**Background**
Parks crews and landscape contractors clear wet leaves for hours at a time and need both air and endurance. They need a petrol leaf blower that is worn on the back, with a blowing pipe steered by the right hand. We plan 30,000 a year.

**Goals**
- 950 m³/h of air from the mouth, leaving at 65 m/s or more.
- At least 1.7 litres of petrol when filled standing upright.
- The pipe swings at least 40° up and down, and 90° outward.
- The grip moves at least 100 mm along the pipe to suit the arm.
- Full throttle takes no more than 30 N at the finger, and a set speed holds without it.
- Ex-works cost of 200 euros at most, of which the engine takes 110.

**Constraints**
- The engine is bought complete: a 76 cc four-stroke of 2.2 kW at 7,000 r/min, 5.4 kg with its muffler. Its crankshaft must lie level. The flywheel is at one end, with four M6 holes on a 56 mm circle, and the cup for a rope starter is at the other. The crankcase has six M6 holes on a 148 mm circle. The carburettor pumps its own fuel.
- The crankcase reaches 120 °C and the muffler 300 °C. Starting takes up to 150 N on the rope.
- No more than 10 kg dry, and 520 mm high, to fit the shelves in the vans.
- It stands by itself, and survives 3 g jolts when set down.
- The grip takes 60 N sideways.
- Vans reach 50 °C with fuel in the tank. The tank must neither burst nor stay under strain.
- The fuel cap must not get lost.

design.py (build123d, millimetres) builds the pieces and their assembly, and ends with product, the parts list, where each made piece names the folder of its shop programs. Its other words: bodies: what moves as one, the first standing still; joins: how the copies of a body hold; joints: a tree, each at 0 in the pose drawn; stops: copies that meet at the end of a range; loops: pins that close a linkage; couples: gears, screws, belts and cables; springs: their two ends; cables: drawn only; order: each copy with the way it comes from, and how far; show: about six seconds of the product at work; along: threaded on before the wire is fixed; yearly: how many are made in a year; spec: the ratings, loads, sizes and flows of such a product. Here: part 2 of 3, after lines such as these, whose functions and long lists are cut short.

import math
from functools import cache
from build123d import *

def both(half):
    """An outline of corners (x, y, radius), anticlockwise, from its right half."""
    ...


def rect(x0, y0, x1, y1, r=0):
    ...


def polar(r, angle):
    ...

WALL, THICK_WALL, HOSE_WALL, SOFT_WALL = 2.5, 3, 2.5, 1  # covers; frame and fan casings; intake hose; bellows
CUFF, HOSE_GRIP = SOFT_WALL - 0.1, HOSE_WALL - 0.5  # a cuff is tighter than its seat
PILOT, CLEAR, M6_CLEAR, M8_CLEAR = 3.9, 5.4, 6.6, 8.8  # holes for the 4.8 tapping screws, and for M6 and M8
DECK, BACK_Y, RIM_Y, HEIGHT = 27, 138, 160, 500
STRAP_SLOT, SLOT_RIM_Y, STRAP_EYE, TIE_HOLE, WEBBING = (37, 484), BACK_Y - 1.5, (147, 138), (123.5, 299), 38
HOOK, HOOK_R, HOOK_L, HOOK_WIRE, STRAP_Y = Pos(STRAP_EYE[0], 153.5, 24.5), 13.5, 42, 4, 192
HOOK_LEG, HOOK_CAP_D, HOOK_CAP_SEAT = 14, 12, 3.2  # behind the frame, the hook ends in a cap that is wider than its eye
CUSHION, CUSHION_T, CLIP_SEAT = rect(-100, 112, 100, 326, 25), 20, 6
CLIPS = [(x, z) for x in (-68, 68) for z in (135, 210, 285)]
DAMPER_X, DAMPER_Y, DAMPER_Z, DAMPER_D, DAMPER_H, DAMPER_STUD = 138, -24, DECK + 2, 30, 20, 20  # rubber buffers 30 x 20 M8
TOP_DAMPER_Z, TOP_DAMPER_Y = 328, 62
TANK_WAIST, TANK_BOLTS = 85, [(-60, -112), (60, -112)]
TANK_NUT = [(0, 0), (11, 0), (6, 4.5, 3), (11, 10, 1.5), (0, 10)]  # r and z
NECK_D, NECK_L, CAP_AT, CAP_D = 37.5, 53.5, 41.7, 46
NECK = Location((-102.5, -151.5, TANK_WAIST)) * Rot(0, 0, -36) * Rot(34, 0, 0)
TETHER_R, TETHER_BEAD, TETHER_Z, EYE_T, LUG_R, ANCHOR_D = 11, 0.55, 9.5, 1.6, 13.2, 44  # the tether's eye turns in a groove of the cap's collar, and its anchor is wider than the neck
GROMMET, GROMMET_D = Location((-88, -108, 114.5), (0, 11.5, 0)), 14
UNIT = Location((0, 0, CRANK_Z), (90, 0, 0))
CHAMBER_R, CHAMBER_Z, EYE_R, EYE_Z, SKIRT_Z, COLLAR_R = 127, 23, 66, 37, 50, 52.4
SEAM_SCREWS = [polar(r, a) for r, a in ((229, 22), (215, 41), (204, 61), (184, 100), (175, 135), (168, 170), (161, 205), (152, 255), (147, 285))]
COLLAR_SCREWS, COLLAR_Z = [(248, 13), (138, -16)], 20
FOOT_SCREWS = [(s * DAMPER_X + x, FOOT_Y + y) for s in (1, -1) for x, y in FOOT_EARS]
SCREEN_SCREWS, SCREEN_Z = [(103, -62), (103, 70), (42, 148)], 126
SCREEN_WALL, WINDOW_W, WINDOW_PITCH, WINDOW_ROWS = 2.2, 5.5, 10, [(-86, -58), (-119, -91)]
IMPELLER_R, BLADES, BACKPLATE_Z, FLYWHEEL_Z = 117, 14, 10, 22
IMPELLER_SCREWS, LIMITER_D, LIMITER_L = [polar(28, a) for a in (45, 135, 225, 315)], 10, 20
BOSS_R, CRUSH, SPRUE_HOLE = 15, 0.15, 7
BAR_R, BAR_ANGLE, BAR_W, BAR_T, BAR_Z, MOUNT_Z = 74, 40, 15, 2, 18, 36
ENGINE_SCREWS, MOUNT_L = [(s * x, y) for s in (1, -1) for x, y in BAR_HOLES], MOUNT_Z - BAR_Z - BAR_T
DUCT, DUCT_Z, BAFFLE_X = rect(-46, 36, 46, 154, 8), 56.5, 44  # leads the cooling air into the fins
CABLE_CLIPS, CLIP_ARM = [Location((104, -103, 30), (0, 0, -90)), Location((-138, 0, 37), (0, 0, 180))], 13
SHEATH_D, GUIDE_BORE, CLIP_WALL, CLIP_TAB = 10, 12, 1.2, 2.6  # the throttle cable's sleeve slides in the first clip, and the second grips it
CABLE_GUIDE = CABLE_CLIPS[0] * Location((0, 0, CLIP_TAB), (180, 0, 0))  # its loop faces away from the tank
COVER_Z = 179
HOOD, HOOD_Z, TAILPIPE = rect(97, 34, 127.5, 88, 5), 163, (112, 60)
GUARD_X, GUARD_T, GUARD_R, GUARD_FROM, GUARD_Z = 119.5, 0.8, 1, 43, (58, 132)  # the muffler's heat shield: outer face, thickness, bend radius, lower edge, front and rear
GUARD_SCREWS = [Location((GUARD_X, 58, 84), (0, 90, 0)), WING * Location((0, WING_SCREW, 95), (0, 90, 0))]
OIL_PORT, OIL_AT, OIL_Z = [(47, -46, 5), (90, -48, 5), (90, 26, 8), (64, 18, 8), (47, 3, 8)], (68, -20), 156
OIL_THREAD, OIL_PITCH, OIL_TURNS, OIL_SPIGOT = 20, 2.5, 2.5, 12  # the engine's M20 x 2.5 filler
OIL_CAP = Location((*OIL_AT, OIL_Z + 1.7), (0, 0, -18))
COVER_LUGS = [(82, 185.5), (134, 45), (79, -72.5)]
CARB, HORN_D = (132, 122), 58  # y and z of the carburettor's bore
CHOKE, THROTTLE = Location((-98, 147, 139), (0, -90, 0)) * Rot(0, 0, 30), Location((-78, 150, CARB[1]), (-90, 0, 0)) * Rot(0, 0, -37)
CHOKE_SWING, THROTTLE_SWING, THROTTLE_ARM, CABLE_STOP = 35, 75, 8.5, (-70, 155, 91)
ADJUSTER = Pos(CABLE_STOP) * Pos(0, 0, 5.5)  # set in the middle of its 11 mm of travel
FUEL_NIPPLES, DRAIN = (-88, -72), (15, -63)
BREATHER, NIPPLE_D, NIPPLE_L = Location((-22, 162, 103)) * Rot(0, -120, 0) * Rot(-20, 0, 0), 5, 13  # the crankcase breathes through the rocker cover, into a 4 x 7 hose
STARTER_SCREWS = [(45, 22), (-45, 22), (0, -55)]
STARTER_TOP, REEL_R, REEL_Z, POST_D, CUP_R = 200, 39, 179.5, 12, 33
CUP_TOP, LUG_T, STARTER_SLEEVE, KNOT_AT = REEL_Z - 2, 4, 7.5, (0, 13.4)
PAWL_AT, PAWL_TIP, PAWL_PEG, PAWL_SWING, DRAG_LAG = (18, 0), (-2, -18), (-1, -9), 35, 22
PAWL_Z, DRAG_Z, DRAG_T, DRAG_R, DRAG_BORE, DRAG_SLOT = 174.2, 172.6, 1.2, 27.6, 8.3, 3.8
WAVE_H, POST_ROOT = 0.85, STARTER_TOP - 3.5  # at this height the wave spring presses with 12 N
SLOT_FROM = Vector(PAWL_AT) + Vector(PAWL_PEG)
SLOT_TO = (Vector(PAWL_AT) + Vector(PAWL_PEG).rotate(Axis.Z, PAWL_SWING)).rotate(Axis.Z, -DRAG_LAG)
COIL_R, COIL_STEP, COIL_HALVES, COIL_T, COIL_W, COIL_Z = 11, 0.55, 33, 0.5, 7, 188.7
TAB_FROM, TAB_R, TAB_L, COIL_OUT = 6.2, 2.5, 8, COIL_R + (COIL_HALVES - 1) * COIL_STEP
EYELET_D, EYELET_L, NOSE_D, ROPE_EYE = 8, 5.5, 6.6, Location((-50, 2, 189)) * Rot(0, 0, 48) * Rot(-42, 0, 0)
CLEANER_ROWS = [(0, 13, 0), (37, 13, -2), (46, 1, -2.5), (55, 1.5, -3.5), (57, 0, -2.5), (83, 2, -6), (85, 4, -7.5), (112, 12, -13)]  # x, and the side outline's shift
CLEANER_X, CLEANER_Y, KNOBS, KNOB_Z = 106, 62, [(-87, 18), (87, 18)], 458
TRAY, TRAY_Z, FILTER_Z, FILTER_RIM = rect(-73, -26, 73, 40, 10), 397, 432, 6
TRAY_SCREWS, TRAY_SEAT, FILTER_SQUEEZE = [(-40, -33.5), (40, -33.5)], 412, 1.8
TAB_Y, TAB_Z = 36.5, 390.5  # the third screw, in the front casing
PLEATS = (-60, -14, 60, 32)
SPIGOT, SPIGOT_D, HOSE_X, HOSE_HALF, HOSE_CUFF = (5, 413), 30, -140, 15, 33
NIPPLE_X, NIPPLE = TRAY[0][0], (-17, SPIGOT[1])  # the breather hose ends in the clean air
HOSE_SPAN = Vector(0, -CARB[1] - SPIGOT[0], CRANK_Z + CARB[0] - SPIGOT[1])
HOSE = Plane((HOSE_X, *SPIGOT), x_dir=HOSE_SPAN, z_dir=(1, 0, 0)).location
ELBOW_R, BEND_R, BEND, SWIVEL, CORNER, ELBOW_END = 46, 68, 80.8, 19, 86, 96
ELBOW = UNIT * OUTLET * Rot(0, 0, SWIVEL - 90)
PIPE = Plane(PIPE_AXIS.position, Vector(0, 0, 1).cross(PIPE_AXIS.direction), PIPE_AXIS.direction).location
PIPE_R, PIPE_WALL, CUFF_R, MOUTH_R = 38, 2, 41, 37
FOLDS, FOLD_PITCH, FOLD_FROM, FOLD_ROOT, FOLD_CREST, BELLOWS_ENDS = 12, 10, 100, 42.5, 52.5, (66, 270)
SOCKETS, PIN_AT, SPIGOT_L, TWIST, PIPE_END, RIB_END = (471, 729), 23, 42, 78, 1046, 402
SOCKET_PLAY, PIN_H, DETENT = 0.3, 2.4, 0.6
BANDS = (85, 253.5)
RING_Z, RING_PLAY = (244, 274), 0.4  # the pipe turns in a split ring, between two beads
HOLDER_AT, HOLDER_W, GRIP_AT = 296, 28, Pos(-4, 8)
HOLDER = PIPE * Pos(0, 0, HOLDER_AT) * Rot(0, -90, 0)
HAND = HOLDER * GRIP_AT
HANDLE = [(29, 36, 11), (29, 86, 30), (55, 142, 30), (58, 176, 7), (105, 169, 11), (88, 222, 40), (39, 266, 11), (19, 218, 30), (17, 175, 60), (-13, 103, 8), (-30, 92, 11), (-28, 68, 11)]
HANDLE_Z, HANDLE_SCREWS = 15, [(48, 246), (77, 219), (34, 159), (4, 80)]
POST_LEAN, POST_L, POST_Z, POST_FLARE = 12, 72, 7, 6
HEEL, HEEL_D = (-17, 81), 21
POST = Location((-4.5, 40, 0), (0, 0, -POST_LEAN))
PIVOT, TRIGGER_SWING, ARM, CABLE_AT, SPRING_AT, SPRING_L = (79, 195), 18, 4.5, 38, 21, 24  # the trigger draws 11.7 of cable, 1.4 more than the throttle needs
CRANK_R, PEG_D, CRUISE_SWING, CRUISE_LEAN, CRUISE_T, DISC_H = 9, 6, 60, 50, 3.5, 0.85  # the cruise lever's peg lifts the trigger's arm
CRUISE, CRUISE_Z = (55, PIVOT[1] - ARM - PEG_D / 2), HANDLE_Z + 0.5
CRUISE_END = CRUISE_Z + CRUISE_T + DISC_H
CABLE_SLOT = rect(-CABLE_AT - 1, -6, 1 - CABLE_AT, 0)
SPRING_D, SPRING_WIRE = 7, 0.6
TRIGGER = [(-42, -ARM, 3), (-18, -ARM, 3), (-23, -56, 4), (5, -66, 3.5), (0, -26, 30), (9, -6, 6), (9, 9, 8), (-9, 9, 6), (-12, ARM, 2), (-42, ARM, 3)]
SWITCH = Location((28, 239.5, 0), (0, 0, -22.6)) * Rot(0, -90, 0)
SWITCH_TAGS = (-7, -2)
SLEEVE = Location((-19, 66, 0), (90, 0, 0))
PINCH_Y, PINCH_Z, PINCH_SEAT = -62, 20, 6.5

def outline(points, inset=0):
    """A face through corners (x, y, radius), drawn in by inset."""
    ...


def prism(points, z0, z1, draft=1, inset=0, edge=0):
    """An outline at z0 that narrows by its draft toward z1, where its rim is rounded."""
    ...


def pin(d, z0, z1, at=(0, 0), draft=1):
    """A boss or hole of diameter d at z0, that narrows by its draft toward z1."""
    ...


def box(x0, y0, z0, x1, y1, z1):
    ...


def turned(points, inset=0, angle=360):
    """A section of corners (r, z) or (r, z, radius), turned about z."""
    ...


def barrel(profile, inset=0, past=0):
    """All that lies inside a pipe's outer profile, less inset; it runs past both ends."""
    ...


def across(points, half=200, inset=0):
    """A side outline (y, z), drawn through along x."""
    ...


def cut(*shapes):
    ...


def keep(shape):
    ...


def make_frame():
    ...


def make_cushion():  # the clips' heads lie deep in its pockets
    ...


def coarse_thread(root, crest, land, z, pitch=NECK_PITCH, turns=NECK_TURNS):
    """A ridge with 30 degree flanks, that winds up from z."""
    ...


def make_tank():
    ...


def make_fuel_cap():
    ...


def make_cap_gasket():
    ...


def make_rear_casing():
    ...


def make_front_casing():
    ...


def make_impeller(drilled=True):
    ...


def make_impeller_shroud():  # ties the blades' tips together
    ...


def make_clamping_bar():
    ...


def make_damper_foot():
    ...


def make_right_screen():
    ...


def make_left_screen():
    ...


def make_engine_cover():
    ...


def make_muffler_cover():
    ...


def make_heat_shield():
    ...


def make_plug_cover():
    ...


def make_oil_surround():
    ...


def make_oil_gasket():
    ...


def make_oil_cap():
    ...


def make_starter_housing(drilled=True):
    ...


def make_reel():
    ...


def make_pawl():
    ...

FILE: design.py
def make_drag_plate():
    with BuildPart() as plate:
        with BuildSketch():
            Circle(DRAG_R)
            Circle(DRAG_BORE / 2, mode=Mode.SUBTRACT)
            for side in (1, -1):
                SlotArc(Edge.make_line(SLOT_FROM * side, SLOT_TO * side), DRAG_SLOT, mode=Mode.SUBTRACT)
        extrude(amount=DRAG_T)
    return plate.part

def make_recoil_spring():
    """Half turns of growing radius, with a radial tab inside and a hook outside."""
    with BuildLine(mode=Mode.PRIVATE) as path:
        line = Line((-TAB_R, -TAB_FROM), (-TAB_R, TAB_R - COIL_R))
        line = JernArc(line @ 1, line % 1, TAB_R, 90)
        for k in range(COIL_HALVES):
            line = JernArc(line @ 1, line % 1, COIL_R + k * COIL_STEP, 180)
        line = JernArc(line @ 1, line % 1, TAB_R, -180)
        Line(line @ 1, line @ 1 + (TAB_L, 0))
    with BuildPart() as spring:
        add(Solid.sweep(Plane.XZ.offset(TAB_FROM) * outline(rect(-TAB_R - COIL_T / 2, 0, COIL_T / 2 - TAB_R, COIL_W)), path.wire()))
    return spring.part


def grip_body(inset):
    rows = ((inset, 15, 12), (18, 18, 13), (27, 28, 14), (34, 70, 15), (42 + inset, 80, 16))
    return Solid.make_loft([Pos(0, 0, z) * outline(rect(-l / 2, -w / 2, l / 2, w / 2, w / 2 - 0.5), inset).outer_wire() for z, l, w in rows], ruled=True)


def make_starter_grip():
    with BuildPart() as grip:
        add(grip_body(0))
        add(pin(NOSE_D - 0.3, 0, -3.8))
        cut(grip_body(WALL), pin(3.8, -4, 3, draft=-1))
    return grip.part


# ---------------------------------------------------------------- air cleaner
@cache
def cleaner_body(inset):
    side = lambda y, z: [(y - 92, 372, 0), (CLEANER_Y, 372, 0), (CLEANER_Y - 3.4, 468.7 + z, 9), (y - 46, 473 + z, 50)]
    rows = [(-x, y, z) for x, y, z in CLEANER_ROWS[:0:-1]] + CLEANER_ROWS
    with BuildPart() as body:
        add(prism(rect(-CLEANER_X, -110, CLEANER_X, 80), 378, 480, 2, inset))
        keep(Solid.make_loft([Plane.YZ.offset(x) * outline(side(y, z), inset).outer_wire() for x, y, z in rows], ruled=True))
        fillet([e for e in body.edges() if e.center().Z > 385 and abs(e.center().X) > CLEANER_X - 8], 7 - inset)
        cut(*[pin(30 + 2 * inset, KNOB_Z - inset, 480, at, -3) for at in KNOBS])
    return body.part


def cleaner_openings():
    """Under the rim, over the plug cover, and the two air inlets."""
    return [Plane.XZ * prism(both([(132, 360, 0), (132, 371, 0), (84, 399, 10)]), -80, 120, 0), Plane.XZ * prism(both([(38, 390, 0), (30, 409, 5)]), 40, 120, 0),
            across([(-50, 370, 0), (42, 370, 0), (28, 434, 6), (-40, 434, 8)]) - box(-90, -100, 360, 90, 100, 450)]


def make_cleaner_cover():
    with BuildPart() as cover:
        add(cleaner_body(0))
        cut(cleaner_body(WALL))
        low = FILTER_Z + FILTER_RIM - FILTER_SQUEEZE
        notches = [prism(rect(-80, y, 80, y + 8), low, 475, 0.7) for y in (-13, 3, 19)]
        add((prism(TRAY, 475, low, 0.5, -1.15) - prism(TRAY, low, 475, 0.5, 0.8) - notches) & cleaner_body(1))  # presses the filter's rim; the air passes its notches
        cut(*cleaner_openings(), *[pin(5.5, KNOB_Z - 4, KNOB_Z + 1, at, 0) for at in KNOBS])
    return cover.part


def make_cleaner_base():
    with BuildPart() as base:
        add(prism(TRAY, FILTER_Z, TRAY_Z, 1.5, edge=4))
        add(prism(TRAY, FILTER_Z - 3, FILTER_Z, 0, -2.5))
        (x, y), under = KNOBS[1], FILTER_Z - 3
        gussets = Plane.XZ * prism(both([(70, under - 15, 0), (x + 5, under, 0), (x + 5, FILTER_Z, 0)]), -40, 0, 0)
        add([prism(rect(-x - 8, y - 7, x + 8, y + 12, 6), under, FILTER_Z, 0), prism(rect(-x - 4, y + 4.6, x + 4, y + 7.2), under + 1, under - 14) & gussets])  # ears for the knobs
        add([pin(12, FILTER_Z, KNOB_Z - WALL, at) for at in KNOBS])
        add([Plane.YZ * pin(SPIGOT_D + 0.8, -68, HOSE_X + HOSE_CUFF + 1, SPIGOT, 0.5), Plane.YZ * pin(SPIGOT_D, -100, HOSE_X + HOSE_HALF + 4, SPIGOT, 0)])
        add(Plane.YZ * pin(NIPPLE_D + 0.3, NIPPLE_X + 5, NIPPLE_X - NIPPLE_L, NIPPLE, 0.5))
        add([pin(17, FILTER_Z, TRAY_SEAT, at) for at in TRAY_SCREWS])  # two cups and a tab take the screws, outside the clean air
        add(Plane.XZ * prism(both([(7, TAB_Z - 7, 5), (10, TRAY_Z + 6, 0)]), -TAB_Y, -TAB_Y - WALL, 0))
        cut(prism(TRAY, FILTER_Z, TRAY_Z + WALL, 1.5, WALL, 1.5), Plane.XZ * pin(CLEAR, 1 - TAB_Y, -TAB_Y - 4, (0, TAB_Z), 0))
        cut(*[hole for at in TRAY_SCREWS for hole in (pin(11, FILTER_Z, TRAY_SEAT + WALL, at), pin(CLEAR, TRAY_SEAT, TRAY_SEAT + 3, at, 0))])
        cut(Plane.YZ * pin(SPIGOT_D - 4.5, HOSE_X + HOSE_HALF + 4, -66, SPIGOT, 0.5), Plane.YZ * pin(NIPPLE_D - 2, NIPPLE_X - NIPPLE_L, -66, NIPPLE, 0.5))
        cut(*[hole for at in KNOBS for hole in (pin(6, KNOB_Z - WALL, KNOB_Z - 11, at, 0), pin(5.8, KNOB_Z - 10, FILTER_Z, at, 0.5))])
    return base.part


def make_knob():
    with BuildPart() as knob:
        add([turned([(0, 0), (13.5, 0), (13, 3.5, 1.5), (0, 3.5)]), pin(14, 3, 9.5, draft=3)])
        with PolarLocations(0, 2):
            add(prism(rect(0, -2.2, 14, 2.2, 2), 0, 12, 3, edge=1))
        cut(Pos(0, 0, 3.5) * hex_bolt(5, 16))
    return knob.part


def hose_body(inset=0, past=0):
    span = HOSE_SPAN.length
    with BuildPart() as body:
        add(prism([(-24, -20, 21), (span + 37, -41, 36), (span + 37, 41, 36), (-24, 20, 21)], inset - HOSE_HALF, HOSE_HALF - inset, 0, inset))
        fillet(body.faces().filter_by(Axis.Z).edges(), 7 - inset)
        for x, r in ((0, SPIGOT_D / 2 + HOSE_GRIP), (span, HORN_D / 2 + HOSE_GRIP)):
            add(Pos(x, 0) * barrel([(r + 2.5, 0), (r + 2.5, HOSE_HALF - 3), (r, HOSE_HALF + 1.5, 1), (r, HOSE_CUFF + past)], inset))
    return body.part


def make_intake_hose():  # rubber of 70 Shore A; its cuffs are stretched 1 mm over spigot and horn
    with BuildPart() as hose:
        add(hose_body())
        cut(hose_body(HOSE_WALL, 1))
        rib = rect(SPIGOT_D, -HOSE_WALL / 2, HOSE_SPAN.length - HORN_D / 2 - 5, HOSE_WALL / 2, 1)
        add(prism(rib, 1 - HOSE_HALF, HOSE_HALF - HOSE_WALL - 3, 0.5))  # keeps the flat sides from being sucked together
    return hose.part


# ---------------------------------------------------------------- pipes
def elbow_body(inset=0, past=0):
    straight = CORNER - BEND_R * math.tan(math.radians(BEND / 2))
    corner = Pos(0, 0, CORNER) * Rot(0, BEND, 0)
    with BuildPart() as body:
        add(barrel([(ELBOW_R + 3, -28.5), (ELBOW_R + 3, -6, 2.5), (ELBOW_R, -3.4, 0.5), (ELBOW_R, straight)], inset, past) & box(-60, -60, -200, 60, 60, straight))
        add(Solid.revolve(Face(Wire.make_circle(ELBOW_R - inset, Plane.XY.offset(straight))), BEND, Axis((BEND_R, 0, straight), (0, 1, 0))))
        add(corner * pin(2 * (ELBOW_R - inset), CORNER - straight, ELBOW_END + past, draft=0))
    return body.part


def bellows_body(inset=0, past=0):
    (start, end), big, small = BELLOWS_ENDS, ELBOW_R + CUFF, CUFF_R + CUFF
    fold = [(FOLD_ROOT, 1.6, 1.4), (FOLD_CREST, 2.3, 2.4), (FOLD_CREST, 7.7, 2.4), (FOLD_ROOT, 8.4, 1.4)]
    folds = [(r, FOLD_FROM + k * FOLD_PITCH + z, edge) for k in range(FOLDS) for r, z, edge in fold]
    bead = lambda r, z: [(r, z - 4, 0.5), (r + 3.2, z, 2.5), (r, z + 4, 0.5)]
    return barrel([(big, start), *bead(big, start + 6), (big, FOLD_FROM + 1.8, 1), *folds[1:-1], (47, folds[-1][1], 1), (small + 1.5, 245, 2), (small, 247, 0.5), *bead(small, end - 6), (small, end)], inset, past)

def stud(d0, d1, r0, r1, inset):
    """Two cones that stand out of a pipe's sides, at the ends of the bayonet's grooves."""
    foot = d0 / 2 + (d0 - d1) / (r1 - r0)
    cone = turned([(-inset, 20), (foot, 20), (foot, r0 - 2), (d1 / 2, r1, 1), (-inset, r1)], inset)
    return [Rot(0, 0, TWIST + a) * Rot(90, 0, 0) * cone for a in (0, 180)]


def ridge(section, z0, z1, inset, grown=0):
    """A rib along a pipe, toward +x, which ramps down at its end."""
    wire = outline(section, inset - grown).outer_wire()
    return Solid.make_loft([Pos(x, 0, z) * wire for x, z in ((0, z0), (0, z1 - 0.35 * inset), (-5, z1 + 6 - 0.35 * inset))], ruled=True)

def pipe_body(start, end, inset=0, past=0):
    """A long pipe: a slightly tapered bayonet socket at its start, and at its end two pins or the mouth."""
    bore = PIPE_R + SOCKET_PLAY
    groove = lambda deep: [(bore - 3, -7, 0), (bore + deep, deep * 0.66 - 5, 0.5), (bore + deep, 5 - deep * 0.66, 0.5), (bore - 3, 7, 0)]
    tail = [(PIPE_R, end)] if end < PIPE_END else [(PIPE_R, end - 24, 5), (MOUTH_R, end - 2, 5), (MOUTH_R, end)]
    with BuildPart() as body:
        rim = [(bore + PIPE_WALL + 1, start), (bore + PIPE_WALL + 1, start + 5, 2.5), (bore + PIPE_WALL, start + 8, 0.5)]
        add(barrel([*rim, (PIPE_R + PIPE_WALL + 0.1, start + SPIGOT_L + 2, 3), (PIPE_R, start + SPIGOT_L + 7, 1), *tail], inset, past))
        for angle in (90, 270):
            add(Pos(0, 0, start + PIN_AT) * Rot(0, 0, angle) * turned(groove(PIN_H - SOCKET_PLAY - DETENT), inset - PIPE_WALL, TWIST))
            add(Rot(0, 0, angle) * ridge(groove(3), start - past, start + PIN_AT + 7, inset, PIPE_WALL + 0.2))
        add([Pos(0, 0, start + PIN_AT) * s for s in stud(12.4, 7.6, bore + PIPE_WALL, bore + 5.8, inset)])  # the pins click in here
        if end < PIPE_END:
            add([Pos(0, 0, end - SPIGOT_L + PIN_AT) * s for s in stud(9, 6, PIPE_R, PIPE_R + PIN_H, inset)])
    return body.part


def swivel_body(inset=0, past=0):
    with BuildPart() as body:
        rear, front = RING_Z
        beads = [(PIPE_R + 2.5, rear - 8), (PIPE_R + 2.5, rear - 1, 2.2), (PIPE_R, rear, 0.3), (PIPE_R, front, 0.3), (PIPE_R + 4, front + 0.8, 2.2), (PIPE_R + 4, front + 6.2, 2.2), (PIPE_R, front + 7, 0.3)]
        add(barrel([*beads, (PIPE_R, SOCKETS[0] + SPIGOT_L)], inset, past))
        add(Rot(0, 0, 90) * ridge([(PIPE_R - 5, -7, 0), (PIPE_R + 3, -3, 2.2), (PIPE_R + 3, 3, 2.2), (PIPE_R - 5, 7, 0)], front + 3.5, RIB_END - 2, inset))
        add([Pos(0, 0, SOCKETS[0] + PIN_AT) * s for s in stud(9, 6, PIPE_R, PIPE_R + PIN_H, inset)])
    return body.part


def blown(body, wall, *sizes):
    with BuildPart() as part:
        add(body(*sizes))
        cut(body(*sizes, wall, 1))
    return part.part


def make_elbow():
    return blown(elbow_body, WALL)


def make_bellows():
    return blown(bellows_body, SOFT_WALL)


def make_swivel_pipe():
    return blown(swivel_body, PIPE_WALL)


def make_swivel_ring():
    """One half; the band draws the bellows' cuff down behind its barb, and the halves butt, so the pipe stays free."""
    rear, front, bore, cuff = RING_Z[0] + 0.3, RING_Z[1] - 0.3, PIPE_R + RING_PLAY, BELLOWS_ENDS[1] + 0.2
    with BuildPart() as half:
        add(turned([(bore, rear), (CUFF_R + 0.8, rear + 0.2), (CUFF_R + 0.8, rear + 1.2), (CUFF_R, rear + 2.4), (CUFF_R, cuff), (CUFF_R + 2, cuff + 0.1), (CUFF_R + 2, front - 0.3), (bore, front)], angle=180))
    return half.part


def make_extension_pipe():
    return blown(pipe_body, PIPE_WALL, SOCKETS[0], SOCKETS[1] + SPIGOT_L)


def make_end_pipe():
    return blown(pipe_body, PIPE_WALL, SOCKETS[1], PIPE_END)


# ---------------------------------------------------------------- handle
def post_room(play=0):
    """How far the post reaches to one side: it flares toward the ring."""
    return POST * across([(-15, -1, 0), (POST_L, -1, 0), (POST_L, POST_Z + play, 0), (23, POST_Z + play, 0), (-15, POST_Z + POST_FLARE + play, 0)], 30)


def make_handle_holder():
    half, axis = HOLDER_W / 2, Rot(0, 90, 0)
    post = [(-4.5, -11, 0), (12, -11, 0), (9, 6, 8), (9, POST_L, 2.5), (-9, POST_L - 18 * math.tan(math.radians(POST_LEAN)), 2.5), (-9, 0, 5)]
    with BuildPart() as holder:
        for side in (1, -1):
            flare = POST * prism(post, 0, POST_Z + POST_FLARE) & post_room()
            add(GRIP_AT * (flare if side > 0 else flare.mirror(Plane.XY)))
            add(prism(both([(9.6, PINCH_Y - 10.5, 9), (12.5, -30, 0)]), 0, side * PINCH_Z, 1.5, edge=2))
            boss = pin(13, 0, side * (POST_Z + 2), HANDLE_SCREWS[-1])
            pockets = [[(-2.4, -5.2, 1), (7, -6, 1), (4.8, 15, 1), (-4.8, 15, 1), (-4.8, 1, 3)], rect(-4.8, 18, 4.8, 37.5, 1), rect(-5.6, 44.3, 5.6, 66.5, 1)]
            cut(*[GRIP_AT * (POST * prism(pocket, side * (POST_Z + POST_FLARE), side * 1.6) - boss) for pocket in pockets])
            seat = pin(17.5, 0, PINCH_Z + 2) if side > 0 else hexagon(15, 0, -PINCH_Z - 2, 0.7)  # round the screw's head, round the nut
            cut(prism(rect(-8.3, PINCH_Y + 3, 8.3, -29, 1), side * (PINCH_Z + 1), side * 5.8, 1) - Pos(0, PINCH_Y) * seat)
        add(axis * turned([(0, -half), (PIPE_R + 3.5, 0.6 - half, 1), (PIPE_R + 5.5, -6, 6), (PIPE_R + 5.5, 6, 6), (PIPE_R + 3.5, half - 0.6, 1), (0, half)]))
        swell = turned([(0, 1.2 - half), (14.3, 1.5 - half, 1), (16, -6, 6), (16, 6, 6), (14.3, half - 1.5, 1), (0, half - 1.2)])  # over the pins' grooves
        add([axis * Rot(0, 0, TWIST + a) * Pos(0, PIPE_R - 8.5) * swell for a in (0, 180)])
        cut(axis * pin(2 * PIPE_R, -half - 1, half + 1, draft=0), box(-20, -90, -3, 20, -30, 3))
        cut(axis * prism(both([(7.3, PIPE_R - 5, 0), (3.2, PIPE_R + 3.3, 2.2)]), -20, 20, 0))  # runs on the pipe's rib
        cut(*[axis * Rot(0, 0, TWIST + a) * prism(both([(7.3, PIPE_R - 3, 0), (3.2, PIPE_R + 2.7, 1)]), -20, 20, 0) for a in (0, 180)])  # pass the pins
        with Locations((0, PINCH_Y)):
            cut(pin(13.4, PINCH_Z + 1, PINCH_SEAT), hexagon(10.5, -PINCH_Z - 1, -PINCH_SEAT, 0.7), *[pin(M6_CLEAR, side * 8, side * 2) for side in (1, -1)])
        cut(*[GRIP_AT * pin(8.5, side * (POST_Z + 1), 0, HANDLE_SCREWS[-1]) for side in (1, -1)])
    return holder.part


def handle_body(inset):
    with BuildPart() as body:
        add(prism(HANDLE, -bool(inset), HANDLE_Z - inset, 2, inset, 9 - inset))
        add(Pos(HEEL) * turned([(0, 1), (HEEL_D / 2 - inset, 1), (HEEL_D / 2 - 0.5 - inset, HANDLE_Z + 1.5 - inset, 5 - inset), (0, HANDLE_Z + 1.5 - inset)]))
    return body.part


def round_pivot(along, aside, angle):
    """A point of the trigger's arm, with the trigger pulled by angle."""
    return tuple(Vector(PIVOT) + Vector(-along, aside).rotate(Axis.Z, -angle))[:2]


def handle_openings():
    """For the post, the cable's sleeve (which a rib grips), the trigger and the switch."""
    return [POST * prism(rect(-9.1, -4, 9.1, 36), -1, POST_Z + POST_FLARE, 0.5) & post_room(0.1), SLEEVE * turned([(0, -16), (5, -16), (5, -3), (4.6, -2.5), (4.6, -1.5), (5, -1), (5, 5), (0, 5)]),
            prism([(45, 131, 0), (88, 131, 0), (88, 180, 0), (52, 180, 0)], -1, POST_Z + 0.3), SWITCH * Plane.YZ.location * prism(rect(-10.3, -8.3, 10.3, 5), -1, 9.1)]


def handle_half():
    """What both shells share."""
    seat = PIVOT[0] - SPRING_AT, PIVOT[1] + ARM + SPRING_L
    with BuildPart() as inside:
        add([POST * prism(rect(-30, y, 30, y + 2), 14, 0, 0.5) for y in (24, 64)])  # seats of the post
        add(prism(rect(15, 174, 46, 176), 14, 0, 0.5))  # stops the cable's sheath
        add([prism(rect(seat[0] - 6, seat[1], seat[0] + 6, seat[1] + 2), 14, 0, 0.5)] + [prism(rect(seat[0] + x, seat[1] - 4, seat[0] + x + 1.8, seat[1] + 1), 14, 0, 0.5) for x in (-5.8, 4)])
        add(pin(5, 14, 0, round_pivot(35, ARM + 2.4, TRIGGER_SWING), 0.5))  # full throttle
        add([pin(8.3, 14, 0, at, 0.6) for at in [*HANDLE_SCREWS, PIVOT]] + [pin(12.5, 14, POST_Z + 0.2, at) for at in [*HANDLE_SCREWS, PIVOT]])
        add([SWITCH * Plane.YZ.location * prism(rect(y, -6.2, y + 3, -4.1), 13, 0, 0.5) for y in (-14, 11)])
        keep(handle_body(1))
    with BuildPart() as half:
        add(handle_body(0))
        add(SLEEVE * turned([(0, -14), (7, -14), (8, 3), (5, 3.5), (0, 3.5)]) & box(-50, 0, 0, 50, 100, 20))
        add(handle_body(-0.7) & Compound([Pos(28, 100) * Rot(0, 0, 28) * box(x - 1.2, -50, 0, x + 1.2, 70, 20) for x in range(-20, 40, 7)]) & prism([(0, 92, 0), (45, 55, 0), (65, 92, 0), (23, 152, 0)], 0, 20, 0))
        add(pin(14, HANDLE_Z - 1, HANDLE_Z + 0.8, HANDLE_SCREWS[-1], 15))
        cut(handle_body(WALL))
        add(inside.part)
        cut(*handle_openings(), POST * prism(rect(-9.1, 50, 9.1, POST_L), -1, POST_Z + 0.1))
        cut(box(PIVOT[0] - CABLE_AT - 1, 173, -1, PIVOT[0] - CABLE_AT + 1, 177, 1), box(25, 173, -1, 31, 177, 4), POST * box(-15.5, 63, -1, -8, 67, 4))  # cable and leads
    return half.part


def make_right_shell():
    with BuildPart() as shell:
        add(handle_half())
        cut(*[hole for at in [*HANDLE_SCREWS, PIVOT] for hole in (pin(7.6, 16, 9.5, at), pin(4.1, -1, 9.5, at, 0.5))])
    return shell.part


def make_left_shell():
    with BuildPart() as shell:
        add(handle_half())
        add([pin(20, 9, CRUISE_Z, CRUISE) - handle_body(WALL), pin(10, 14, POST_Z + 0.4, CRUISE), pin(10, HANDLE_Z, CRUISE_END, CRUISE, 0)])  # the cruise lever's seat and post
        cut(*[pin(2.9, 0, 12.5, at, 0.5) for at in [*HANDLE_SCREWS, PIVOT]], pin(3.5, CRUISE_END, POST_Z + 2.5, CRUISE, 0.5))
        with BuildSketch(Plane((*CRUISE, 11))):
            SlotArc(Edge.make_three_point_arc(*[polar(CRANK_R, 180 - a) for a in (0, CRUISE_SWING / 2, CRUISE_SWING)]), PEG_D + 0.2)
        extrude(amount=5, mode=Mode.SUBTRACT)
    return shell.part.mirror(Plane.XY)


def make_trigger():
    with BuildPart() as trigger:
        add(prism(TRIGGER, -POST_Z, POST_Z, 0.5, edge=1.5))
        cut(prism(TRIGGER, -POST_Z, POST_Z - WALL, 0.5, 2.2) - pin(15.6, POST_Z, -POST_Z, draft=0.5))
        add(Plane.ZX * pin(4.6, ARM - 1, ARM + 4, (0, -SPRING_AT), 5))
        cut(pin(8.65, -POST_Z, POST_Z, draft=0.5), prism(CABLE_SLOT, -POST_Z, 1))
    return trigger.part


def make_cruise_lever():
    with BuildPart() as lever:
        with Locations(Rot(0, 0, -CRUISE_LEAN)):
            add([prism([(-38, -5, 3), (13, -15.5, 12), (13, 15.5, 12), (-38, 5, 3)], 0, -CRUISE_T, 2, edge=1), prism(rect(-36.5, -4, -33.5, 4, 1), 0, -9, 2)])
        add(pin(PEG_D, 0, CRUISE_Z - 2, (-CRANK_R, 0), 0.5))
        cut(pin(10.25, 1, -4, draft=0), pin(2.4, CRUISE_Z - 2, 0, (-CRANK_R, 0), 0.5))
    return lever.part


def make_trigger_spring():
    with BuildPart() as spring:
        add(pin(SPRING_D, 0, SPRING_L, draft=0))
        cut(pin(SPRING_D - 2 * SPRING_WIRE, 0, SPRING_L, draft=0))
    return spring.part


# ---------------------------------------------------------------- bought parts
# The engine is sold as a unit, and only its outside is drawn
EXHAUST_PORT = box(42, 128, 85, 62, 148, 115)


def make_engine_block():
    with BuildPart() as engine:
        add([pin(14, MOUNT_Z, 58, at, 0) for at in ENGINE_SCREWS] + [prism(both([(40, -62, 12), (82, -30, 20), (82, 24, 10), (50, 60, 12)]), 51, 57, 0)])
        add([prism(rect(-48, -42, 48, 48, 20), 52, 152, 2, edge=6), prism(rect(-40, -68, 40, -30, 10), 60, 148, 2, edge=5)])  # crankcase, sump
        add([pin(12, 140, 168, DRAIN, 0), Pos(DRAIN) * hexagon(10, 168, 173), pin(30, 110, OIL_Z, OIL_AT, 0), box(35, -32, 112, 70, -8, 138)])
        add([pin(11, 140, COVER_Z - WALL, at, 0) for at in STARTER_SCREWS])
        add([Plane.ZX * pin(58, 40, 150, (100, 0), 0)] + [Plane.ZX * prism(rect(60, -42, 142, 42, 12), y, y + 2.5, 0) for y in range(62, 150, 7)])  # finned cylinder
        add([Plane.ZX * prism(rect(98, -24, 140, 24, 8), 146, 168, 5, edge=4), Plane.ZX * pin(15, 146, 182, (84, 0), 0), prism(rect(-28, 40, 28, 123, 6), 120, 154, 2, edge=3)])  # rocker cover, plug, cam cover
        add([box(-20, 58, 38, 20, 80, 54), Plane.YZ * pin(26, -66, -20, CARB, 0), Plane.YZ * prism(rect(112, 102, 150, 142, 5), -62, -98, 0)])  # coil, manifold, carburettor
        add([Plane.YZ * pin(28, -94, -103, CARB, 0), Plane.YZ * pin(HORN_D, -102, HOSE_X + HOSE_HALF + 2, CARB, 0), Plane.ZX * pin(17, 113, 99, (128, -80), 8)])  # air horn, primer
        add([Plane.ZX * pin(4, 113, 104, (108, x), 0) for x in FUEL_NIPPLES] + [CHOKE * pin(5, -3, 3.5, draft=0), THROTTLE * pin(5, -3, 5, draft=0), BREATHER * pin(NIPPLE_D, -4, NIPPLE_L, draft=0)])
        add(Pos(CABLE_STOP) * (box(-6, -8, 0, 6, 6, 4) + box(-6, -8, 0, 6, -5, 17) - pin(6, 0, 4, draft=0)))  # takes the throttle cable's adjuster
        add([box(x - 0.6, 36, DUCT_Z + 1, x + 0.6, 166, 150) - EXHAUST_PORT for x in (-BAFFLE_X - 0.6, BAFFLE_X + 0.6)])  # baffles keep the air between the fins
        cut(pin(20.1, 50, 155, draft=0), Plane.YZ * pin(18, -130, -50, CARB, 0), Plane.YZ * pin(HORN_D - 5, -106, -130, CARB, 0), pin(OIL_THREAD + 0.3, OIL_Z, OIL_Z - 18, OIL_AT, 0))
        add(OIL_CAP * coarse_thread(OIL_THREAD / 2 + 0.3, OIL_THREAD / 2 - 1.3, 0.35, 2.55 - OIL_SPIGOT, OIL_PITCH, OIL_TURNS))
        cut(*[pin(6, MOUNT_Z, MOUNT_Z + 16, at, 0) for at in ENGINE_SCREWS], *[pin(5, COVER_Z, 149, at, 0) for at in STARTER_SCREWS])
    return engine.part


def make_engine_muffler():
    pipe = Pos(TAILPIPE) * prism(rect(-4, -8, 4, 8, 3.9), 100, HOOD_Z + 6, 0)
    with BuildPart() as muffler:
        add([prism(rect(56, 34, 92, 152, 14), 60, 132, 2, edge=9), prism(rect(80, 40, 114, 76, 10), 66, 128, 2, edge=8), EXHAUST_PORT, pipe])
        add([at * pin(9, -GUARD_T, -22, draft=0) for at in GUARD_SCREWS])
        cut(Pos(TAILPIPE) * prism(rect(-4, -8, 4, 8, 3.9), 104, HOOD_Z + 6, 0, 0.8), *[at * pin(4, 0, -11, draft=0) for at in GUARD_SCREWS])
    return muffler.part


def make_engine_crankshaft():
    with BuildPart() as crank:
        add(turned([(0, 14), (BOSS_R, 14), (BOSS_R, FLYWHEEL_Z), (55, FLYWHEEL_Z), (55, 47), (14, 47), (14, 50.9), (10, 50.9), (10, 152.1), (14, 152.1), (14, 162), (CUP_R + 2, 162),
                    (CUP_R + 2, CUP_TOP), (CUP_R, CUP_TOP), (CUP_R, 165), (0, 165)]))  # flywheel, shaft, starter cup
        with PolarLocations(0, 4, 29.5):
            add(box(DRAG_R + 1, -2, 164, CUP_R + 1, 2, CUP_TOP))
        cut(*[pin(6, FLYWHEEL_Z, FLYWHEEL_Z + 16, at, 0) for at in IMPELLER_SCREWS])
    return crank.part


def make_engine_lever(length):
    with BuildPart() as lever:
        add([prism(rect(-5, -4.5, length, 4.5, 4), 0.1, 3, 0), prism(rect(length - 8, -4, length - 0.5, 4, 2), 1, length / 3, 0)])
        cut(pin(5.1, 0, 6, draft=0))
    return lever.part


def make_damper_plate():
    return pin(DAMPER_D - 0.6, 0, 2, draft=0) + pin(8, 0, -DAMPER_STUD, draft=0)


def make_damper_rubber():
    return pin(DAMPER_D, 2, DAMPER_H - 2, draft=0)


def make_filter_rim():
    with BuildPart() as rim:
        add(prism(TRAY, FILTER_Z, FILTER_Z + FILTER_RIM, 0, -2.5))
        add(prism(TRAY, FILTER_Z, FILTER_Z - 3, 3, WALL + 0.1) - prism(TRAY, FILTER_Z, FILTER_Z - 4, 0, 2 * WALL))  # lip in the tray
        cut(prism(rect(*PLEATS), FILTER_Z - 4, FILTER_Z + FILTER_RIM, 0), make_filter())  # it is cast round the paper's edge
    return rim.part


def make_filter():
    x0, y0, x1, y1 = PLEATS
    folds = [(x, FILTER_Z + (22 if k % 2 else 7), 0) for k, x in enumerate(range(x1, x0 - 1, -3))]
    return Plane.XZ * prism([(x0, FILTER_Z + 1, 0), (x1, FILTER_Z + 1, 0), *folds], -y1, -y0, 0) + prism(rect(*PLEATS), FILTER_Z + 2, FILTER_Z + 4, 0, -3)


def make_band(d, wide):
    """A worm-drive hose clamp, drawn tight on a diameter d."""
    with BuildPart() as band:
        add([pin(d + 1.6, -wide / 2, wide / 2, draft=0), Plane.YZ * prism(rect(-8, -wide / 2 - 0.3, 8, wide / 2 + 0.3, 1), -d / 2 + 1, -d / 2 - 8, 0, edge=0.9)])
        add([Plane.ZX * pin(5, -11, 9, (0, -d / 2 - 4.5), 0), Plane.ZX * Pos(0, -d / 2 - 4.5) * hexagon(7, 8, 14)])
        cut(pin(d, -wide, wide, draft=0))
    return band.part


def make_strap():
    """From the slider behind the frame's top slot to the hook in its lower corner. It is pulled to its shortest, and its rolled-up tail lets it out by 400."""
    (top_x, top), (low_x, y, low) = STRAP_SLOT, (HOOK * Pos(0, HOOK_R, HOOK_L)).position
    loop, slider = [(y, low, 0), (STRAP_Y, 130, 80), (STRAP_Y, top, 50), (120, top, 0), (120, low, 0)], Pos(top_x, SLOT_RIM_Y, top)
    band = lambda half: Plane.XZ * prism([(x + s * half, z, 0) for s in (1, -1) for x, z in ((low_x, 0), (low_x, 120), (top_x, 440), (top_x, 520))[::s]], -400, 0, 0)
    with BuildPart() as strap:
        add((across(loop, 190, -1) - across(loop, 191, 1)) & band(WEBBING / 2))
        cut(box(0, 100, 0, 200, SLOT_RIM_Y + 3, 520), box(0, 100, 0, 200, y, low + 2))
        add([across(rect(STRAP_Y - 4, z0, STRAP_Y + 4, z1, 3)) & band(half) for z0, z1, half in ((200, 430, 28), (155, 190, 23))])  # pad; quick-release buckle, which sets the length
        add([Plane.YZ * pin(d, low_x - WEBBING / 2, low_x + WEBBING / 2, at, 0) for d, at in ((HOOK_WIRE + 3, (y, low)), (26, (STRAP_Y - 2, 100)))])  # loop on the hook; tail
        add(slider * across(rect(-5.5, -3.4, 6, 3.4, 2), WEBBING / 2))
        cut(Plane.YZ * pin(HOOK_WIRE, 100, 200, (y, low), 0), slider * make_strap_slider())
    return strap.part


def make_left_strap():
    return make_strap().mirror(Plane.YZ)


def make_strap_slider():
    with BuildPart(mode=Mode.PRIVATE) as slider:
        add(Plane.XZ * prism(rect(-23, -6.5, 23, 6.5, 3), 0, 4, 0))
        cut(*[box(-19.5, -4, z, 19.5, 0, z + 1.5) for z in (-3.5, 2)])
    return slider.part

def make_strap_hook():
    with BuildLine(Plane.YZ, mode=Mode.PRIVATE) as bend:
        line = Line((HOOK_R, HOOK_L - 20), (HOOK_R, 0))
        line = JernArc(line @ 1, line % 1, HOOK_R, -180)
        Line(line @ 1, line @ 1 + (line % 1) * HOOK_LEG)
    eye = Pos(0, HOOK_R) * (Plane.XZ * outline([(0, HOOK_L - 22, 6), (31, HOOK_L, 3), (-31, HOOK_L, 3)])).outer_wire()
    with BuildPart() as hook:
        add([Solid.sweep(Face(Wire.make_circle(d / 2, Plane(path @ 0, z_dir=path % 0))), path) for path, d in ((bend.wire(), HOOK_WIRE - 0.1), (eye, HOOK_WIRE))])
    return hook.part


def make_hook_cap():  # a toothed spring washer in it bites on the wire
    r, wire = HOOK_CAP_D / 2, (HOOK_WIRE - 0.1) / 2
    return turned([(wire, 0), (r, 0), (r, 4.6, 3), (0, 4.6), (0, HOOK_CAP_SEAT), (wire, HOOK_CAP_SEAT)])


def make_clip():
    grip = CLIP_SEAT + THICK_WALL
    return turned([(0, -grip - 5), (2, -grip - 5), (3.5, -grip), (2.95, -grip), (2.95, 0), (9.5, 0), (8.5, 2), (0, 2)]) - box(-4, -0.9, -grip - 6, 4, 0.9, -3)


def make_tank_nut():  # moulded in: the wall closes round its waist, which is drawn without its knurl
    with BuildPart() as nut:
        add(turned(TANK_NUT))
        cut(pin(6, 0, 8.5, draft=0))
    return nut.part


def make_rope_eyelet():  # its inner end is rolled over after fitting, and takes the rope's pull
    r, bore, end = EYELET_D / 2, NOSE_D / 2, -EYELET_L - 1.5
    return turned([(r, -EYELET_L), (r, -1), (r + 2.5, -1), (r + 2.5, 0), (bore, 0, 1.5), (bore, end, 1.4), (r + 1.5, end, 0.7), (r + 1.5, -EYELET_L)])


def make_starter_sleeve():
    return ring(5.3, STARTER_SLEEVE, -LUG_T - WALL) + ring(5.3, 9.5, 1)


def make_cable_adjuster():
    with BuildPart() as adjuster:
        add([pin(6, 4, -14, draft=0), hexagon(8, -14, -22)])
        cut(pin(2.5, 4, -22, draft=0), pin(5.2, -15, -22, draft=0))
    return adjuster.part


def make_cable_clip(bore):
    r = bore / 2 + CLIP_WALL
    with BuildPart() as clip:
        add([Plane.XZ * pin(2 * r, -5, 5, (0, r), 0), prism([(0, -5, 0), (CLIP_ARM + 5, -5, 4), (CLIP_ARM + 5, 5, 4), (0, 5, 0)], 0, CLIP_TAB, 0)])
        cut(Plane.XZ * pin(bore, -5, 5, (0, r), 0), pin(4.4, 0, 3, (CLIP_ARM, 0), 0))
    return clip.part


def make_grommet():
    with BuildPart() as grommet:
        add(turned([(0, -6), (7, -6), (8, -THICK_WALL), (7.25, -THICK_WALL), (7.25, 0), (9, 0), (8.5, 2), (0, 2)]))
        cut(*[pin(4.7, -7, 3, (x, 0), 0) for x in (-3.2, 3.2)])
    return grommet.part


def make_vent_valve():  # its duckbill lets air in, and its umbrella lets vapour out of a warm tank
    return turned([(0, 6), (1.2, 6), (2.6, 12.5), (2.6, 13.5), (2.2, 13.5), (2.2, 17.7), (4, 17.3), (4, 17.7), (2, 18.3), (0, 18.3)])


def make_tether_eye():
    return ring(2 * TETHER_R + 0.2, 2 * TETHER_R + 3, EYE_T) + pin(3, EYE_T, -4, (LUG_R, 0), 0)


def make_tether_anchor():  # it is squeezed oval to pass the neck
    return ring(ANCHOR_D - 2.6, ANCHOR_D, 4)


def make_fuel_filter():
    return turned([(0, 0), (6, 0, 1), (6, 18, 1), (2, 18), (2, 24), (0, 24)])


def make_switch_body():
    with BuildPart() as switch:
        add([box(-9, -10, -8, 9, 10, 0.5), box(-5, -13, -4.1, 5, 13, -2.8)] + [box(-1.4, y - 0.3, -13, 1.4, y + 0.3, -7) for y in SWITCH_TAGS])
        cut(box(-5.6, -7, -2, 5.6, 7, 1))
    return switch.part


def make_switch_slider():
    with BuildPart() as slider:
        add([box(-5.5, -7, -1.95, 5.5, 3, 1), box(-5.5, -3.5, 0, 5.5, -0.5, 4)])
    return slider.part


def make_wave_spring():
    waved = lambda r: Edge.make_spline([(*polar(r, a), (WAVE_H - 0.15) / 2 * (1 + math.cos(math.radians(3 * a)))) for a in range(0, 360, 10)], periodic=True)
    with BuildPart() as washer:
        extrude(Face.make_surface_from_curves(waved(4.1), waved(7)), amount=0.15, dir=(0, 0, 1))
    return washer.part


def make_disc_spring():  # drawn unloaded; it is pressed 0.3 flatter
    return turned([(10, 0), (10, 0.5), (5.1, 1.15), (5.1, 0.65)])


def hexagon(flats, z0, z1, draft=0):
    return prism([(*polar(flats / math.sqrt(3), 60 * k), 0) for k in range(6)], z0, z1, draft)


def ring(bore, outside, high):
    with BuildPart() as part:
        with BuildSketch():
            Circle(outside / 2)
            Circle(bore / 2, mode=Mode.SUBTRACT)
        extrude(amount=high)
    return part.part


def lock_nut(d, flats, body, high):
    return hexagon(flats, 0, body) + pin(0.94 * flats, body, high, draft=20) - pin(d, 0, high, draft=0)


def hex_bolt(d, length):
    return hexagon({5: 8, 6: 10}[d], 0, {5: 3.5, 6: 4}[d]) + pin(d, 0, -length, draft=0)


def cap_screw(d, length):
    return pin({5: 8.5, 6: 10}[d], 0, d, draft=0) + pin(d, 0, -length, draft=0) - hexagon(d - 1, d / 2, d)


def button_screw(d, length):  # without the locking teeth under its flange
    flange = [(1.175 * d, 0), (1.175 * d, 0.2 * d), (0.85 * d, 0.2 * d)]
    return turned([(0, -length), (d / 2, -length), (d / 2, 0), *flange, (0.4 * d, 0.55 * d), (0, 0.55 * d)]) - hexagon(0.625 * d, 0.2 * d, d)


def pan_screw(d, length, tapping=True):
    r, high, tip = d * (0.95 if tapping else 1), d * (0.8 if tapping else 0.77), [(0.1 * d, -length), (d / 2, 0.8 * d - length)] if tapping else [(d / 2, -length)]
    screw = turned([(0, -length), *tip, (d / 2, 0), (r, 0), (r, high / 2), (0.65 * r, high), (0, high)])
    return screw - [Rot(0, 0, a) * box(-r / 2, -d / 10, high / 3, r / 2, d / 10, high) for a in (0, 90)]


def place(location, *point):
    return [round(v, 3) for v in (location * Pos(*point)).position]


def way(location, *direction):
    return [round(v, 5) for v in (location * Pos(*direction)).position - location.position]


FLIP = Rot(180, 0, 0)
DAMPERS = [Pos(DAMPER_X, DAMPER_Y, DAMPER_Z), Pos(-DAMPER_X, DAMPER_Y, DAMPER_Z), Pos(0, TOP_DAMPER_Y + DAMPER_H, TOP_DAMPER_Z) * Rot(90, 0, 0)]
PICKUP, EYE, ANCHOR = NECK * Pos(0, 0, -61), NECK * Pos(0, 0, CAP_AT + TETHER_Z), Pos(-26, -130, DECK + THICK_WALL)

if __name__ == "__main__":
    screw, big_washer, pivot_washer, plate = pan_screw(4.8, 16), ring(6.4, 18, 1.6), ring(4.3, 16, 1.2), make_damper_plate()
    bar, foot, pawl, knob = make_clamping_bar(), make_damper_foot(), make_pawl(), make_knob()
    assembly = Compound(children=[
        Location() * make_frame(),  # Frame-1
        Pos(0, RIM_Y) * Rot(90, 0, 0) * make_cushion(),  # Cushion-1
        *[Pos(x, RIM_Y + CLIP_SEAT, z) * Rot(-90, 0, 0) * make_clip() for x, z in CLIPS],  # Cushion clip
        Location() * make_strap(),  # Strap-1
        Location() * make_left_strap(),  # Left strap-1
        *[Pos(x, 0) * HOOK * make_strap_hook() for x in (0, -2 * STRAP_EYE[0])],  # Strap hook
        *[Pos(x, -HOOK_R, HOOK_LEG - HOOK_CAP_SEAT) * HOOK * make_hook_cap() for x in (0, -2 * STRAP_EYE[0])],  # Hook cap
        *[Pos(s * STRAP_SLOT[0], SLOT_RIM_Y, STRAP_SLOT[1]) * make_strap_slider() for s in (1, -1)],  # Strap slider
        *[at * Pos(0, 0, z) * Rot(a, 0, 0) * plate for at in DAMPERS for z, a in ((0, 0), (DAMPER_H, 180))],  # Damper plate
        *[at * make_damper_rubber() for at in DAMPERS],  # Damper rubber
        *[at * Pos(0, 0, DAMPER_H) * FLIP * ring(8, 9, -10) for at in DAMPERS],  # Damper insert
        *[at * Pos(0, 0, -THICK_WALL) * FLIP * ring(8.4, 24, 2) for at in DAMPERS],  # Damper washer
        *[at * Pos(0, 0, -THICK_WALL - 2) * FLIP * lock_nut(8, 13, 6.8, 9.2) for at in DAMPERS],  # Damper nut
        *[at * Pos(0, 0, DAMPER_H) * foot for at in DAMPERS[:2]],  # Damper foot
        *[UNIT * Pos(*at, THICK_WALL + 4) * pan_screw(4.8, 19) for at in FOOT_SCREWS],  # Foot screw
        Location() * make_tank(),  # Tank-1
        *[Pos(*at, DECK) * make_tank_nut() for at in TANK_BOLTS],  # Tank nut
        *[Pos(*at, DECK - THICK_WALL) * FLIP * big_washer for at in TANK_BOLTS],  # Tank washer
        *[Pos(*at, DECK - THICK_WALL - 1.6) * FLIP * hex_bolt(6, 12) for at in TANK_BOLTS],  # Tank bolt
        PICKUP * make_fuel_filter(),  # Fuel filter-1
        GROMMET * make_grommet(),  # Fuel grommet-1
        NECK * Pos(0, 0, NECK_L - 0.15) * make_cap_gasket(),  # Cap gasket-1
        NECK * Pos(0, 0, CAP_AT) * make_fuel_cap(),  # Fuel cap-1
        NECK * Pos(0, 0, CAP_AT) * make_vent_valve(),  # Vent valve-1
        EYE * make_tether_eye(),  # Tether eye-1
        ANCHOR * make_tether_anchor(),  # Tether anchor-1
        UNIT * make_engine_block(),  # Engine block-1
        UNIT * make_engine_muffler(),  # Engine muffler-1
        UNIT * make_engine_crankshaft(),  # Engine crankshaft-1
        UNIT * CHOKE * make_engine_lever(28),  # Engine choke-1
        UNIT * THROTTLE * make_engine_lever(18),  # Engine throttle-1
        UNIT * make_heat_shield(),  # Heat shield-1
        *[UNIT * at * button_screw(4, 8) for at in GUARD_SCREWS],  # Shield screw
        UNIT * ADJUSTER * make_cable_adjuster(),  # Cable adjuster-1
        UNIT * Pos(CABLE_STOP) * FLIP * (hexagon(10, 0, 3) - pin(6, 0, 3, draft=0)),  # Adjuster nut-1
        UNIT * make_rear_casing(),  # Rear casing-1
        UNIT * CABLE_GUIDE * make_cable_clip(GUIDE_BORE),  # Cable guide-1
        UNIT * CABLE_CLIPS[1] * make_cable_clip(SHEATH_D),  # Cable clip-1
        *[UNIT * at * Pos(CLIP_ARM, 0, CLIP_TAB) * pan_screw(4.2, 13) for at in CABLE_CLIPS],  # Clip screw
        *[UNIT * Pos(*at, MOUNT_Z) * FLIP * ring(M6_CLEAR, LIMITER_D, MOUNT_L) for at in ENGINE_SCREWS],  # Engine sleeve
        *[UNIT * Rot(0, 0, a) * Pos(0, 0, BAR_Z) * bar for a in (0, 180)],  # Clamping bar
        *[UNIT * Pos(*at, BAR_Z) * FLIP * cap_screw(6, 30) for at in ENGINE_SCREWS],  # Engine screw
        UNIT * make_impeller(),  # Impeller-1
        UNIT * make_impeller_shroud(),  # Impeller shroud-1
        *[UNIT * Pos(*at, FLYWHEEL_Z) * FLIP * ring(M6_CLEAR, LIMITER_D, LIMITER_L) for at in IMPELLER_SCREWS],  # Impeller sleeve
        *[UNIT * Pos(*at, FLYWHEEL_Z - LIMITER_L) * FLIP * big_washer for at in IMPELLER_SCREWS],  # Impeller washer
        *[UNIT * Pos(*at, FLYWHEEL_Z - LIMITER_L - 1.6) * FLIP * cap_screw(6, 35) for at in IMPELLER_SCREWS],  # Impeller screw
        UNIT * make_front_casing(),  # Front casing-1
        *[UNIT * Pos(*at, -5) * FLIP * screw for at in SEAM_SCREWS],  # Seam screw
        *[UNIT * Pos(*at, COLLAR_Z) * pan_screw(4.8, 32) for at in COLLAR_SCREWS],  # Collar screw
        UNIT * make_right_screen(),  # Right screen-1
        UNIT * make_left_screen(),  # Left screen-1
        *[UNIT * Pos(s * x, y, -SKIRT_Z - SCREEN_WALL) * FLIP * screw for s in (1, -1) for x, y in SCREEN_SCREWS],  # Screen screw
        UNIT * make_engine_cover(),  # Engine cover-1
        UNIT * make_muffler_cover(),  # Muffler cover-1
        *[UNIT * Pos(s * x, y, SKIRT_Z + 3) * screw for s in (1, -1) for x, y in COVER_LUGS],  # Cover screw
        UNIT * make_plug_cover(),  # Plug cover-1
        UNIT * make_oil_surround(),  # Oil surround-1
        UNIT * Pos(*OIL_AT, OIL_Z - 0.15) * make_oil_gasket(),  # Oil gasket-1
        UNIT * OIL_CAP * make_oil_cap(),  # Oil cap-1
        UNIT * make_starter_housing(),  # Starter housing-1
        UNIT * Pos(0, 0, COIL_Z) * make_recoil_spring(),  # Recoil spring-1
        UNIT * make_reel(),  # Reel-1
        *[UNIT * Rot(0, 0, a) * Pos(*PAWL_AT, PAWL_Z) * pawl for a in (0, 180)],  # Pawl
        UNIT * Pos(0, 0, DRAG_Z) * make_drag_plate(),  # Drag plate-1
        UNIT * Pos(0, 0, DRAG_Z - WAVE_H) * make_wave_spring(),  # Wave spring-1
        UNIT * Pos(0, 0, DRAG_Z - WAVE_H - 1.2) * pivot_washer,  # Pivot washer-1
        UNIT * Pos(0, 0, DRAG_Z - WAVE_H - 1.2) * FLIP * pan_screw(4.2, 16),  # Reel screw-1
        UNIT * ROPE_EYE * make_starter_grip(),  # Starter grip-1
        UNIT * ROPE_EYE * make_rope_eyelet(),  # Rope eyelet-1
        *[UNIT * Pos(*at, COVER_Z + LUG_T) * make_starter_sleeve() for at in STARTER_SCREWS],  # Starter sleeve
        *[UNIT * Pos(*at, COVER_Z + LUG_T + 1) * cap_screw(5, 20) for at in STARTER_SCREWS],  # Starter screw
        Location() * make_cleaner_base(),  # Cleaner base-1
        *[at * screw for at in (*[Pos(*at, TRAY_SEAT + WALL) for at in TRAY_SCREWS], Pos(0, TAB_Y + WALL, TAB_Z) * Rot(-90, 0, 0))],  # Cleaner screw
        *[Pos(*at, KNOB_Z - WALL) * ring(5, 6, -8) for at in KNOBS],  # Knob insert
        Location() * make_filter(),  # Filter-1
        Location() * make_filter_rim(),  # Filter rim-1
        Location() * make_cleaner_cover(),  # Cleaner cover-1
        *[Pos(*at, KNOB_Z) * knob for at in KNOBS],  # Knob
        *[Pos(*at, KNOB_Z + 3.5) * hex_bolt(5, 16) for at in KNOBS],  # Knob stud
        HOSE * make_intake_hose(),  # Intake hose-1
        HOSE * Pos(0, 0, HOSE_CUFF - 7) * Rot(0, 0, -90) * make_band(SPIGOT_D + 2 * HOSE_GRIP, 9),  # Filter band-1
        HOSE * Pos(HOSE_SPAN.length, 0, HOSE_CUFF - 7) * Rot(0, 0, -90) * make_band(HORN_D + 2 * HOSE_GRIP, 9),  # Carburettor band-1
        ELBOW * make_elbow(),  # Elbow-1
        PIPE * make_bellows(),  # Bellows-1
        PIPE * Pos(0, 0, BANDS[0]) * Rot(0, 0, -8) * make_band(2 * (ELBOW_R + CUFF), 12),  # Elbow band-1
        PIPE * Pos(0, 0, BANDS[1]) * Rot(0, 0, -8) * make_band(2 * (CUFF_R + CUFF), 12),  # Pipe band-1
        *[PIPE * Rot(0, 0, a) * make_swivel_ring() for a in (90, 270)],  # Swivel ring
        PIPE * make_swivel_pipe(),  # Swivel pipe-1
        PIPE * make_extension_pipe(),  # Extension pipe-1
        PIPE * make_end_pipe(),  # End pipe-1
        HOLDER * make_handle_holder(),  # Handle holder-1
        HOLDER * Pos(0, PINCH_Y, PINCH_SEAT) * pan_screw(6, 25, False),  # Holder screw-1
        HOLDER * Pos(0, PINCH_Y, -PINCH_SEAT) * FLIP * lock_nut(6, 10, 5.2, 7),  # Holder nut-1
        HAND * make_right_shell(),  # Right shell-1
        HAND * make_left_shell(),  # Left shell-1
        *[HAND * Pos(*at, 9.5) * pan_screw(3.5, 19) for at in [*HANDLE_SCREWS, PIVOT]],  # Handle screw
        HAND * Pos(PIVOT) * make_trigger(),  # Trigger-1
        HAND * Pos(PIVOT[0] - SPRING_AT, PIVOT[1] + ARM) * Rot(-90, 0, 0) * make_trigger_spring(),  # Trigger spring-1
        HAND * Pos(*CRUISE, -CRUISE_Z) * make_cruise_lever(),  # Cruise lever-1
